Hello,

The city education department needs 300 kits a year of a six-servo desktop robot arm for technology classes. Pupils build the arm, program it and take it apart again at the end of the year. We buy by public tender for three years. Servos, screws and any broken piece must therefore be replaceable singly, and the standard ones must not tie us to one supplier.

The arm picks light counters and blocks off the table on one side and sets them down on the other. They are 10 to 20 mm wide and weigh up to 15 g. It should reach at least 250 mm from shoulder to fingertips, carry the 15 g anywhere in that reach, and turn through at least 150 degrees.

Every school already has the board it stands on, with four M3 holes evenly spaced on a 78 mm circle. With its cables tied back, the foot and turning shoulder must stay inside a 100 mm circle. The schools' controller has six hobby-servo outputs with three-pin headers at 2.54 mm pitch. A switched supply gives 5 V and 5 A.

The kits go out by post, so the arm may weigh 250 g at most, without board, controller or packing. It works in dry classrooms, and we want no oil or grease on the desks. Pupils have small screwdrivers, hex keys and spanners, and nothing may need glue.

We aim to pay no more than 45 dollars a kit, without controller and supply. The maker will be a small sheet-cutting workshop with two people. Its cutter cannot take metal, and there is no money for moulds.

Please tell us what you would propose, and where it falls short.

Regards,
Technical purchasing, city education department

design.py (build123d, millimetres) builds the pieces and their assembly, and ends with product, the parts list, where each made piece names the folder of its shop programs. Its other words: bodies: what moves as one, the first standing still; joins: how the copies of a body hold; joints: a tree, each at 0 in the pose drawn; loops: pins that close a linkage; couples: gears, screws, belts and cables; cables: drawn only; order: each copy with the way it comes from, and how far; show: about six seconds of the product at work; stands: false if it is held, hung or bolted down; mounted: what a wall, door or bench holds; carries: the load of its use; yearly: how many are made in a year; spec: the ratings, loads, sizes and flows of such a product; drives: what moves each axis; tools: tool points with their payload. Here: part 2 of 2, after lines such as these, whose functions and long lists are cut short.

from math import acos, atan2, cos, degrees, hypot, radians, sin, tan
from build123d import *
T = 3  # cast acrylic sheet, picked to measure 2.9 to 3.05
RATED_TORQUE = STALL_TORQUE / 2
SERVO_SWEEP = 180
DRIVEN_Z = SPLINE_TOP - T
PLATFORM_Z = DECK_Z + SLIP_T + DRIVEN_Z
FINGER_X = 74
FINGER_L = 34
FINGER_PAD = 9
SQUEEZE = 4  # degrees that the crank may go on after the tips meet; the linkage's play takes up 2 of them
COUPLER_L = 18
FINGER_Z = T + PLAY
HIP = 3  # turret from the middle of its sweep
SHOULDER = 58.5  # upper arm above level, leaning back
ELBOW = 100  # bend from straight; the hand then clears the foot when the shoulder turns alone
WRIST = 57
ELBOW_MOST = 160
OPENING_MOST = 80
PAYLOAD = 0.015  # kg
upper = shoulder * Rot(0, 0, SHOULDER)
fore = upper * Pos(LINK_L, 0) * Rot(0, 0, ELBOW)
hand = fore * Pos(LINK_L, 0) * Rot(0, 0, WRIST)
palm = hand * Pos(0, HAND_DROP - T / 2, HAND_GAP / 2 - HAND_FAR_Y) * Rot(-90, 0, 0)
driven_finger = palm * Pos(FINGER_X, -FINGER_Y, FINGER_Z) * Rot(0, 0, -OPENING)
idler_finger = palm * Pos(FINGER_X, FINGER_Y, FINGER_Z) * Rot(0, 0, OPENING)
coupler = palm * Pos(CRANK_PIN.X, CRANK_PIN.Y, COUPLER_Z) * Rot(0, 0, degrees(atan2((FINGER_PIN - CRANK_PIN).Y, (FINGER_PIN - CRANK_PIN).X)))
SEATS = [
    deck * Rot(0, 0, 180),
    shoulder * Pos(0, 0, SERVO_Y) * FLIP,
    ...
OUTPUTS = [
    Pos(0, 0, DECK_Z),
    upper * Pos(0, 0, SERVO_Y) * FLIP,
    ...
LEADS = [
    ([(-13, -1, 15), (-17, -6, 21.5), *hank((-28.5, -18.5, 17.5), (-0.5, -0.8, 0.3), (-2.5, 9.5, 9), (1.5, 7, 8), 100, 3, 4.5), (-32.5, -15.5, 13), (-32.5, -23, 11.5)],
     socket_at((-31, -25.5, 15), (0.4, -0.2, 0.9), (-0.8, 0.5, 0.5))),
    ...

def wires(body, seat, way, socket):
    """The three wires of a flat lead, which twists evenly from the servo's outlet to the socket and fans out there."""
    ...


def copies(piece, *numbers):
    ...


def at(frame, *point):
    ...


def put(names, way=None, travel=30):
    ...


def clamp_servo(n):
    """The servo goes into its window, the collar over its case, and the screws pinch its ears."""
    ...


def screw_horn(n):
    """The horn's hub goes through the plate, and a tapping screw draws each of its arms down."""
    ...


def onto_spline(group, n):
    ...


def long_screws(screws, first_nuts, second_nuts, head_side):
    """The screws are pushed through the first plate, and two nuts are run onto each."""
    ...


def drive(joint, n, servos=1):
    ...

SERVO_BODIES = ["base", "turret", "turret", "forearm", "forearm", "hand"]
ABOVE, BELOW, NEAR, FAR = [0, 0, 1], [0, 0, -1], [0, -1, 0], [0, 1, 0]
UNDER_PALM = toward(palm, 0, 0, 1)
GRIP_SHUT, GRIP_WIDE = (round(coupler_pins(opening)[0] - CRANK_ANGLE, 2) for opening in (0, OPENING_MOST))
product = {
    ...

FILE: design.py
    # Each range is that joint's own; the controller also keeps the hand off the turntable and the table, and the forearm off the uprights,
    # which it meets at a bend of 157 degrees or less, depending on the shoulder
    "joints": [
        {"name": "hip", "type": "hinge", "on": "base", "moves": "turret", "at": [0, 0, PLATFORM_Z], "axis": ABOVE, "range": [-SERVO_SWEEP / 2 - HIP, SERVO_SWEEP / 2 - HIP]},
        {"name": "shoulder", "type": "hinge", "on": "turret", "moves": "upper arm", "at": at(upper), "axis": NEAR, "range": [-SHOULDER, SERVO_SWEEP - SHOULDER]},
        {"name": "elbow", "type": "hinge", "on": "upper arm", "moves": "forearm", "at": at(fore), "axis": NEAR, "range": [ELBOW_MOST - SERVO_SWEEP - ELBOW, ELBOW_MOST - ELBOW]},
        {"name": "wrist", "type": "hinge", "on": "forearm", "moves": "hand", "at": at(hand), "axis": NEAR, "range": [-SERVO_SWEEP / 2 - WRIST, SERVO_SWEEP / 2 - WRIST]},
        {"name": "grip", "type": "hinge", "on": "hand", "moves": "crank", "at": at(OUTPUTS[5], 0, 0, DRIVEN_Z), "axis": UNDER_PALM, "range": [GRIP_WIDE, GRIP_SHUT + SQUEEZE]},
        {"name": "crank pin", "type": "hinge", "on": "crank", "moves": "coupler", "at": at(coupler), "axis": UNDER_PALM},
        {"name": "driven finger", "type": "hinge", "on": "hand", "moves": "driven finger", "at": at(driven_finger), "axis": UNDER_PALM},
        {"name": "idler finger", "type": "hinge", "on": "hand", "moves": "idler finger", "at": at(idler_finger), "axis": UNDER_PALM},
    ],
    "loops": [{"between": ["coupler", "driven finger"], "at": at(coupler, COUPLER_L, 0, 0), "axis": UNDER_PALM}],
    "couples": [{"follows": "idler finger", "drive": "driven finger", "ratio": -1, "between": ["Idler finger-1", "Driven finger-1"]}],
    # Stretched level with the payload, shoulder and elbow work at 44 and 47 % of stall, within their rating of half.
    # Servos 2 and 3 each turn one upper-arm plate, and their torques add; the pair is listed under servo 2
    "drives": [drive("hip", 1), drive("shoulder", 2, servos=2), drive("elbow", 4), drive("wrist", 5), drive("grip", 6)],
    "tools": [{"on": "Palm-1", "at": at(palm, FINGER_X + FINGER_L - FINGER_PAD / 2, 0, FINGER_Z + T / 2), "payload_kg": PAYLOAD}],
    # One rail: 5 V, 5 A from the user's bench supply, through its switch, which is the stop; six stalls take 4.2 A.
    # Supply and controller stand apart and are left out. Each servo holds its own H-bridge and potentiometer, and
    # has one lead of 3 x 0.14 mm2 for 0.7 A: brown ground, red 5 V, orange 50 Hz pulses from one controller output.
    # Lead 1 hip, 2 near shoulder, 3 far shoulder (180 degrees less the angle of 2, plus a trim), 4 elbow, 5 wrist, 6 fingers.
    # There are no brakes or other sensors. Before the arm is run, the leads are uncoiled and tied back along the links with
    # a loop at each joint, 4 to 6 with extensions. Here each coil and socket lies as delivered and rides with its servo
    "cables": [cable for body, seat, lead in zip(SERVO_BODIES, SEATS, LEADS) for cable in wires(body, seat, *lead)],
    "order": [
        # Each long screw carries its two nuts loose while it is turned into the tapped plate, and they are drawn against the plates last.
        # The standoffs end flush with the deck, the uprights space the upper arm, and a 0.25 feeler on the wrist servo spaces the forearm
        {"group": "foot", "steps": [
            put("Base plate-1"), *long_screws(copies("Screw M3x30", 1, 2, 3, 4, 5), copies("Nut", 1, 2, 3, 4, 5), copies("Nut", 6, 7, 8, 9, 10), BELOW)]},
        {"group": "arm", "steps": [
            put("Upright-2"), *clamp_servo(3), put(copies("Nut", 13, 14), NEAR, 8),
            {"group": "far plate", "steps": [put("Upper arm far-1"), *screw_horn(3), *screw_horn(4)]}, *onto_spline("far plate", 3),
            {"group": "carrier", "steps": [put("Forearm carrier-1"), *clamp_servo(4), *clamp_servo(5)]},
            put("@carrier", FAR, 10), put("Centre screw-3", NEAR, 6),
            {"group": "brace", "steps": [put("Forearm brace-1"), *long_screws(copies("Screw M3x30", 6, 7), copies("Nut", 19, 20), copies("Nut", 21, 22), NEAR)]},
            put("@brace", NEAR, 35),
            {"group": "near side", "steps": [
                put("Upright-1"), *clamp_servo(2), put(copies("Nut", 11, 12), FAR, 8),
                {"group": "near plate", "steps": [put("Upper arm near-1"), *screw_horn(2)]}, *onto_spline("near plate", 2),
                *long_screws(copies("Screw M3x25", 1, 2), copies("Nut", 15, 16), copies("Nut", 17, 18), NEAR)]},
            put("@near side", NEAR), put("Pivot sleeve-1", NEAR, 5), put("Pivot screw-1", NEAR, 10)]},
        {"group": "ring", "steps": [put("Slide ring-1"), put(copies("Ring insert", 1, 2, 3, 4), ABOVE, 5)]},
        # The hip servo's collar screws run in the deck's own threads. They are drawn from below, before the foot goes on,
        # when the horn has centred the servo
        put("Servo deck-1"), put("Slip disc-1", ABOVE, 15), put("@ring", ABOVE, 10),
        put(copies("Guide bush", 1, 2, 3, 4), ABOVE, 8), put(copies("Guide screw", 1, 2, 3, 4), ABOVE, 12), put(copies("Nut", 25, 26, 27, 28), BELOW, 8),
        *clamp_servo(1), put("Spacer ring-1", ABOVE, 10),
        {"group": "platform", "steps": [put("Platform-1"), *screw_horn(1)]},
        put("@platform", ABOVE, 15), put(copies("Ring screw", 1, 2, 3, 4), ABOVE, 10),
        put("@arm", ABOVE), put(copies("Upright screw", 1, 2, 3, 4), BELOW, 20),
        put("@foot", BELOW),
        {"group": "hand plate", "steps": [put("Hand plate far-1"), *screw_horn(5)]}, *onto_spline("hand plate", 5),
        {"group": "gripper", "steps": [
            put("Palm-1"), *clamp_servo(6), put(copies("Nut", 23, 24), UNDER_PALM, 8),
            put(copies("Pivot sleeve", 3, 4), UNDER_PALM, 5), put(copies("Thrust washer", 1, 2), UNDER_PALM, 5),
            put("Driven finger-1", UNDER_PALM, 10), put("Idler finger-1", UNDER_PALM, 10),
            put(copies("Thrust washer", 3, 4), UNDER_PALM, 5), put(copies("Finger screw", 1, 2), UNDER_PALM, 10),
            {"group": "crank", "steps": [put("Crank-1"), *screw_horn(6)]}, *onto_spline("crank", 6),
            put("Spacer-1", UNDER_PALM, 10), put("Spacer-2", UNDER_PALM, 10), put("Coupler-1", UNDER_PALM, 10),
            put(copies("Pivot sleeve", 5, 6), UNDER_PALM, 5), put(["Pivot screw-3", "Screw M3x12-3"], UNDER_PALM, 15)]},
        put("@gripper", NEAR, 10), put("Screw M3x8-14", FAR, 10),
        put("Hand plate near-1", NEAR, 10), put("Screw M3x8-13", NEAR, 10), put("Pivot sleeve-2", NEAR, 5), put("Pivot screw-2", NEAR, 10),
    ],
    "show": [
        {"move": {"hip": -45, "shoulder": 27.5, "elbow": 10.5, "wrist": -8, "grip": -12}, "seconds": 1.3},
        {"move": {"grip": GRIP_SHUT}, "seconds": 0.6},
        {"move": {"shoulder": 4.5, "elbow": -29.5, "wrist": -50}, "seconds": 0.9},
        {"move": {"hip": 60}, "seconds": 1.1},
        {"move": {"shoulder": 27.5, "elbow": 10.5, "wrist": -8}, "seconds": 0.9},
        {"move": {"grip": -12}, "seconds": 0.5},
        {"move": {"hip": 0, "shoulder": 0, "elbow": 0, "wrist": 0, "grip": 0}, "seconds": 1.2},
    ],
    "carries": [{"on": ["Driven finger-1", "Idler finger-1"], "newtons": PAYLOAD * 9.81}],
    "stands": False,
    "mounted": ["Base plate-1"],
    "spec": {
        "grams": 220,
        "volts": 5,
        # At the rated torque, dry, each pad presses with 0.3 N near shut and 0.5 N on a thing 30 wide. The controller sets the crank
        # just past the width of the thing, so that the servo holds it without stalling
        "work": [{"drive": "grip", "by": "motor", "out": "driven finger", "travel": OPENING_MOST, "newtons": 15, "rated": 1000 * RATED_TORQUE}],
    },
}
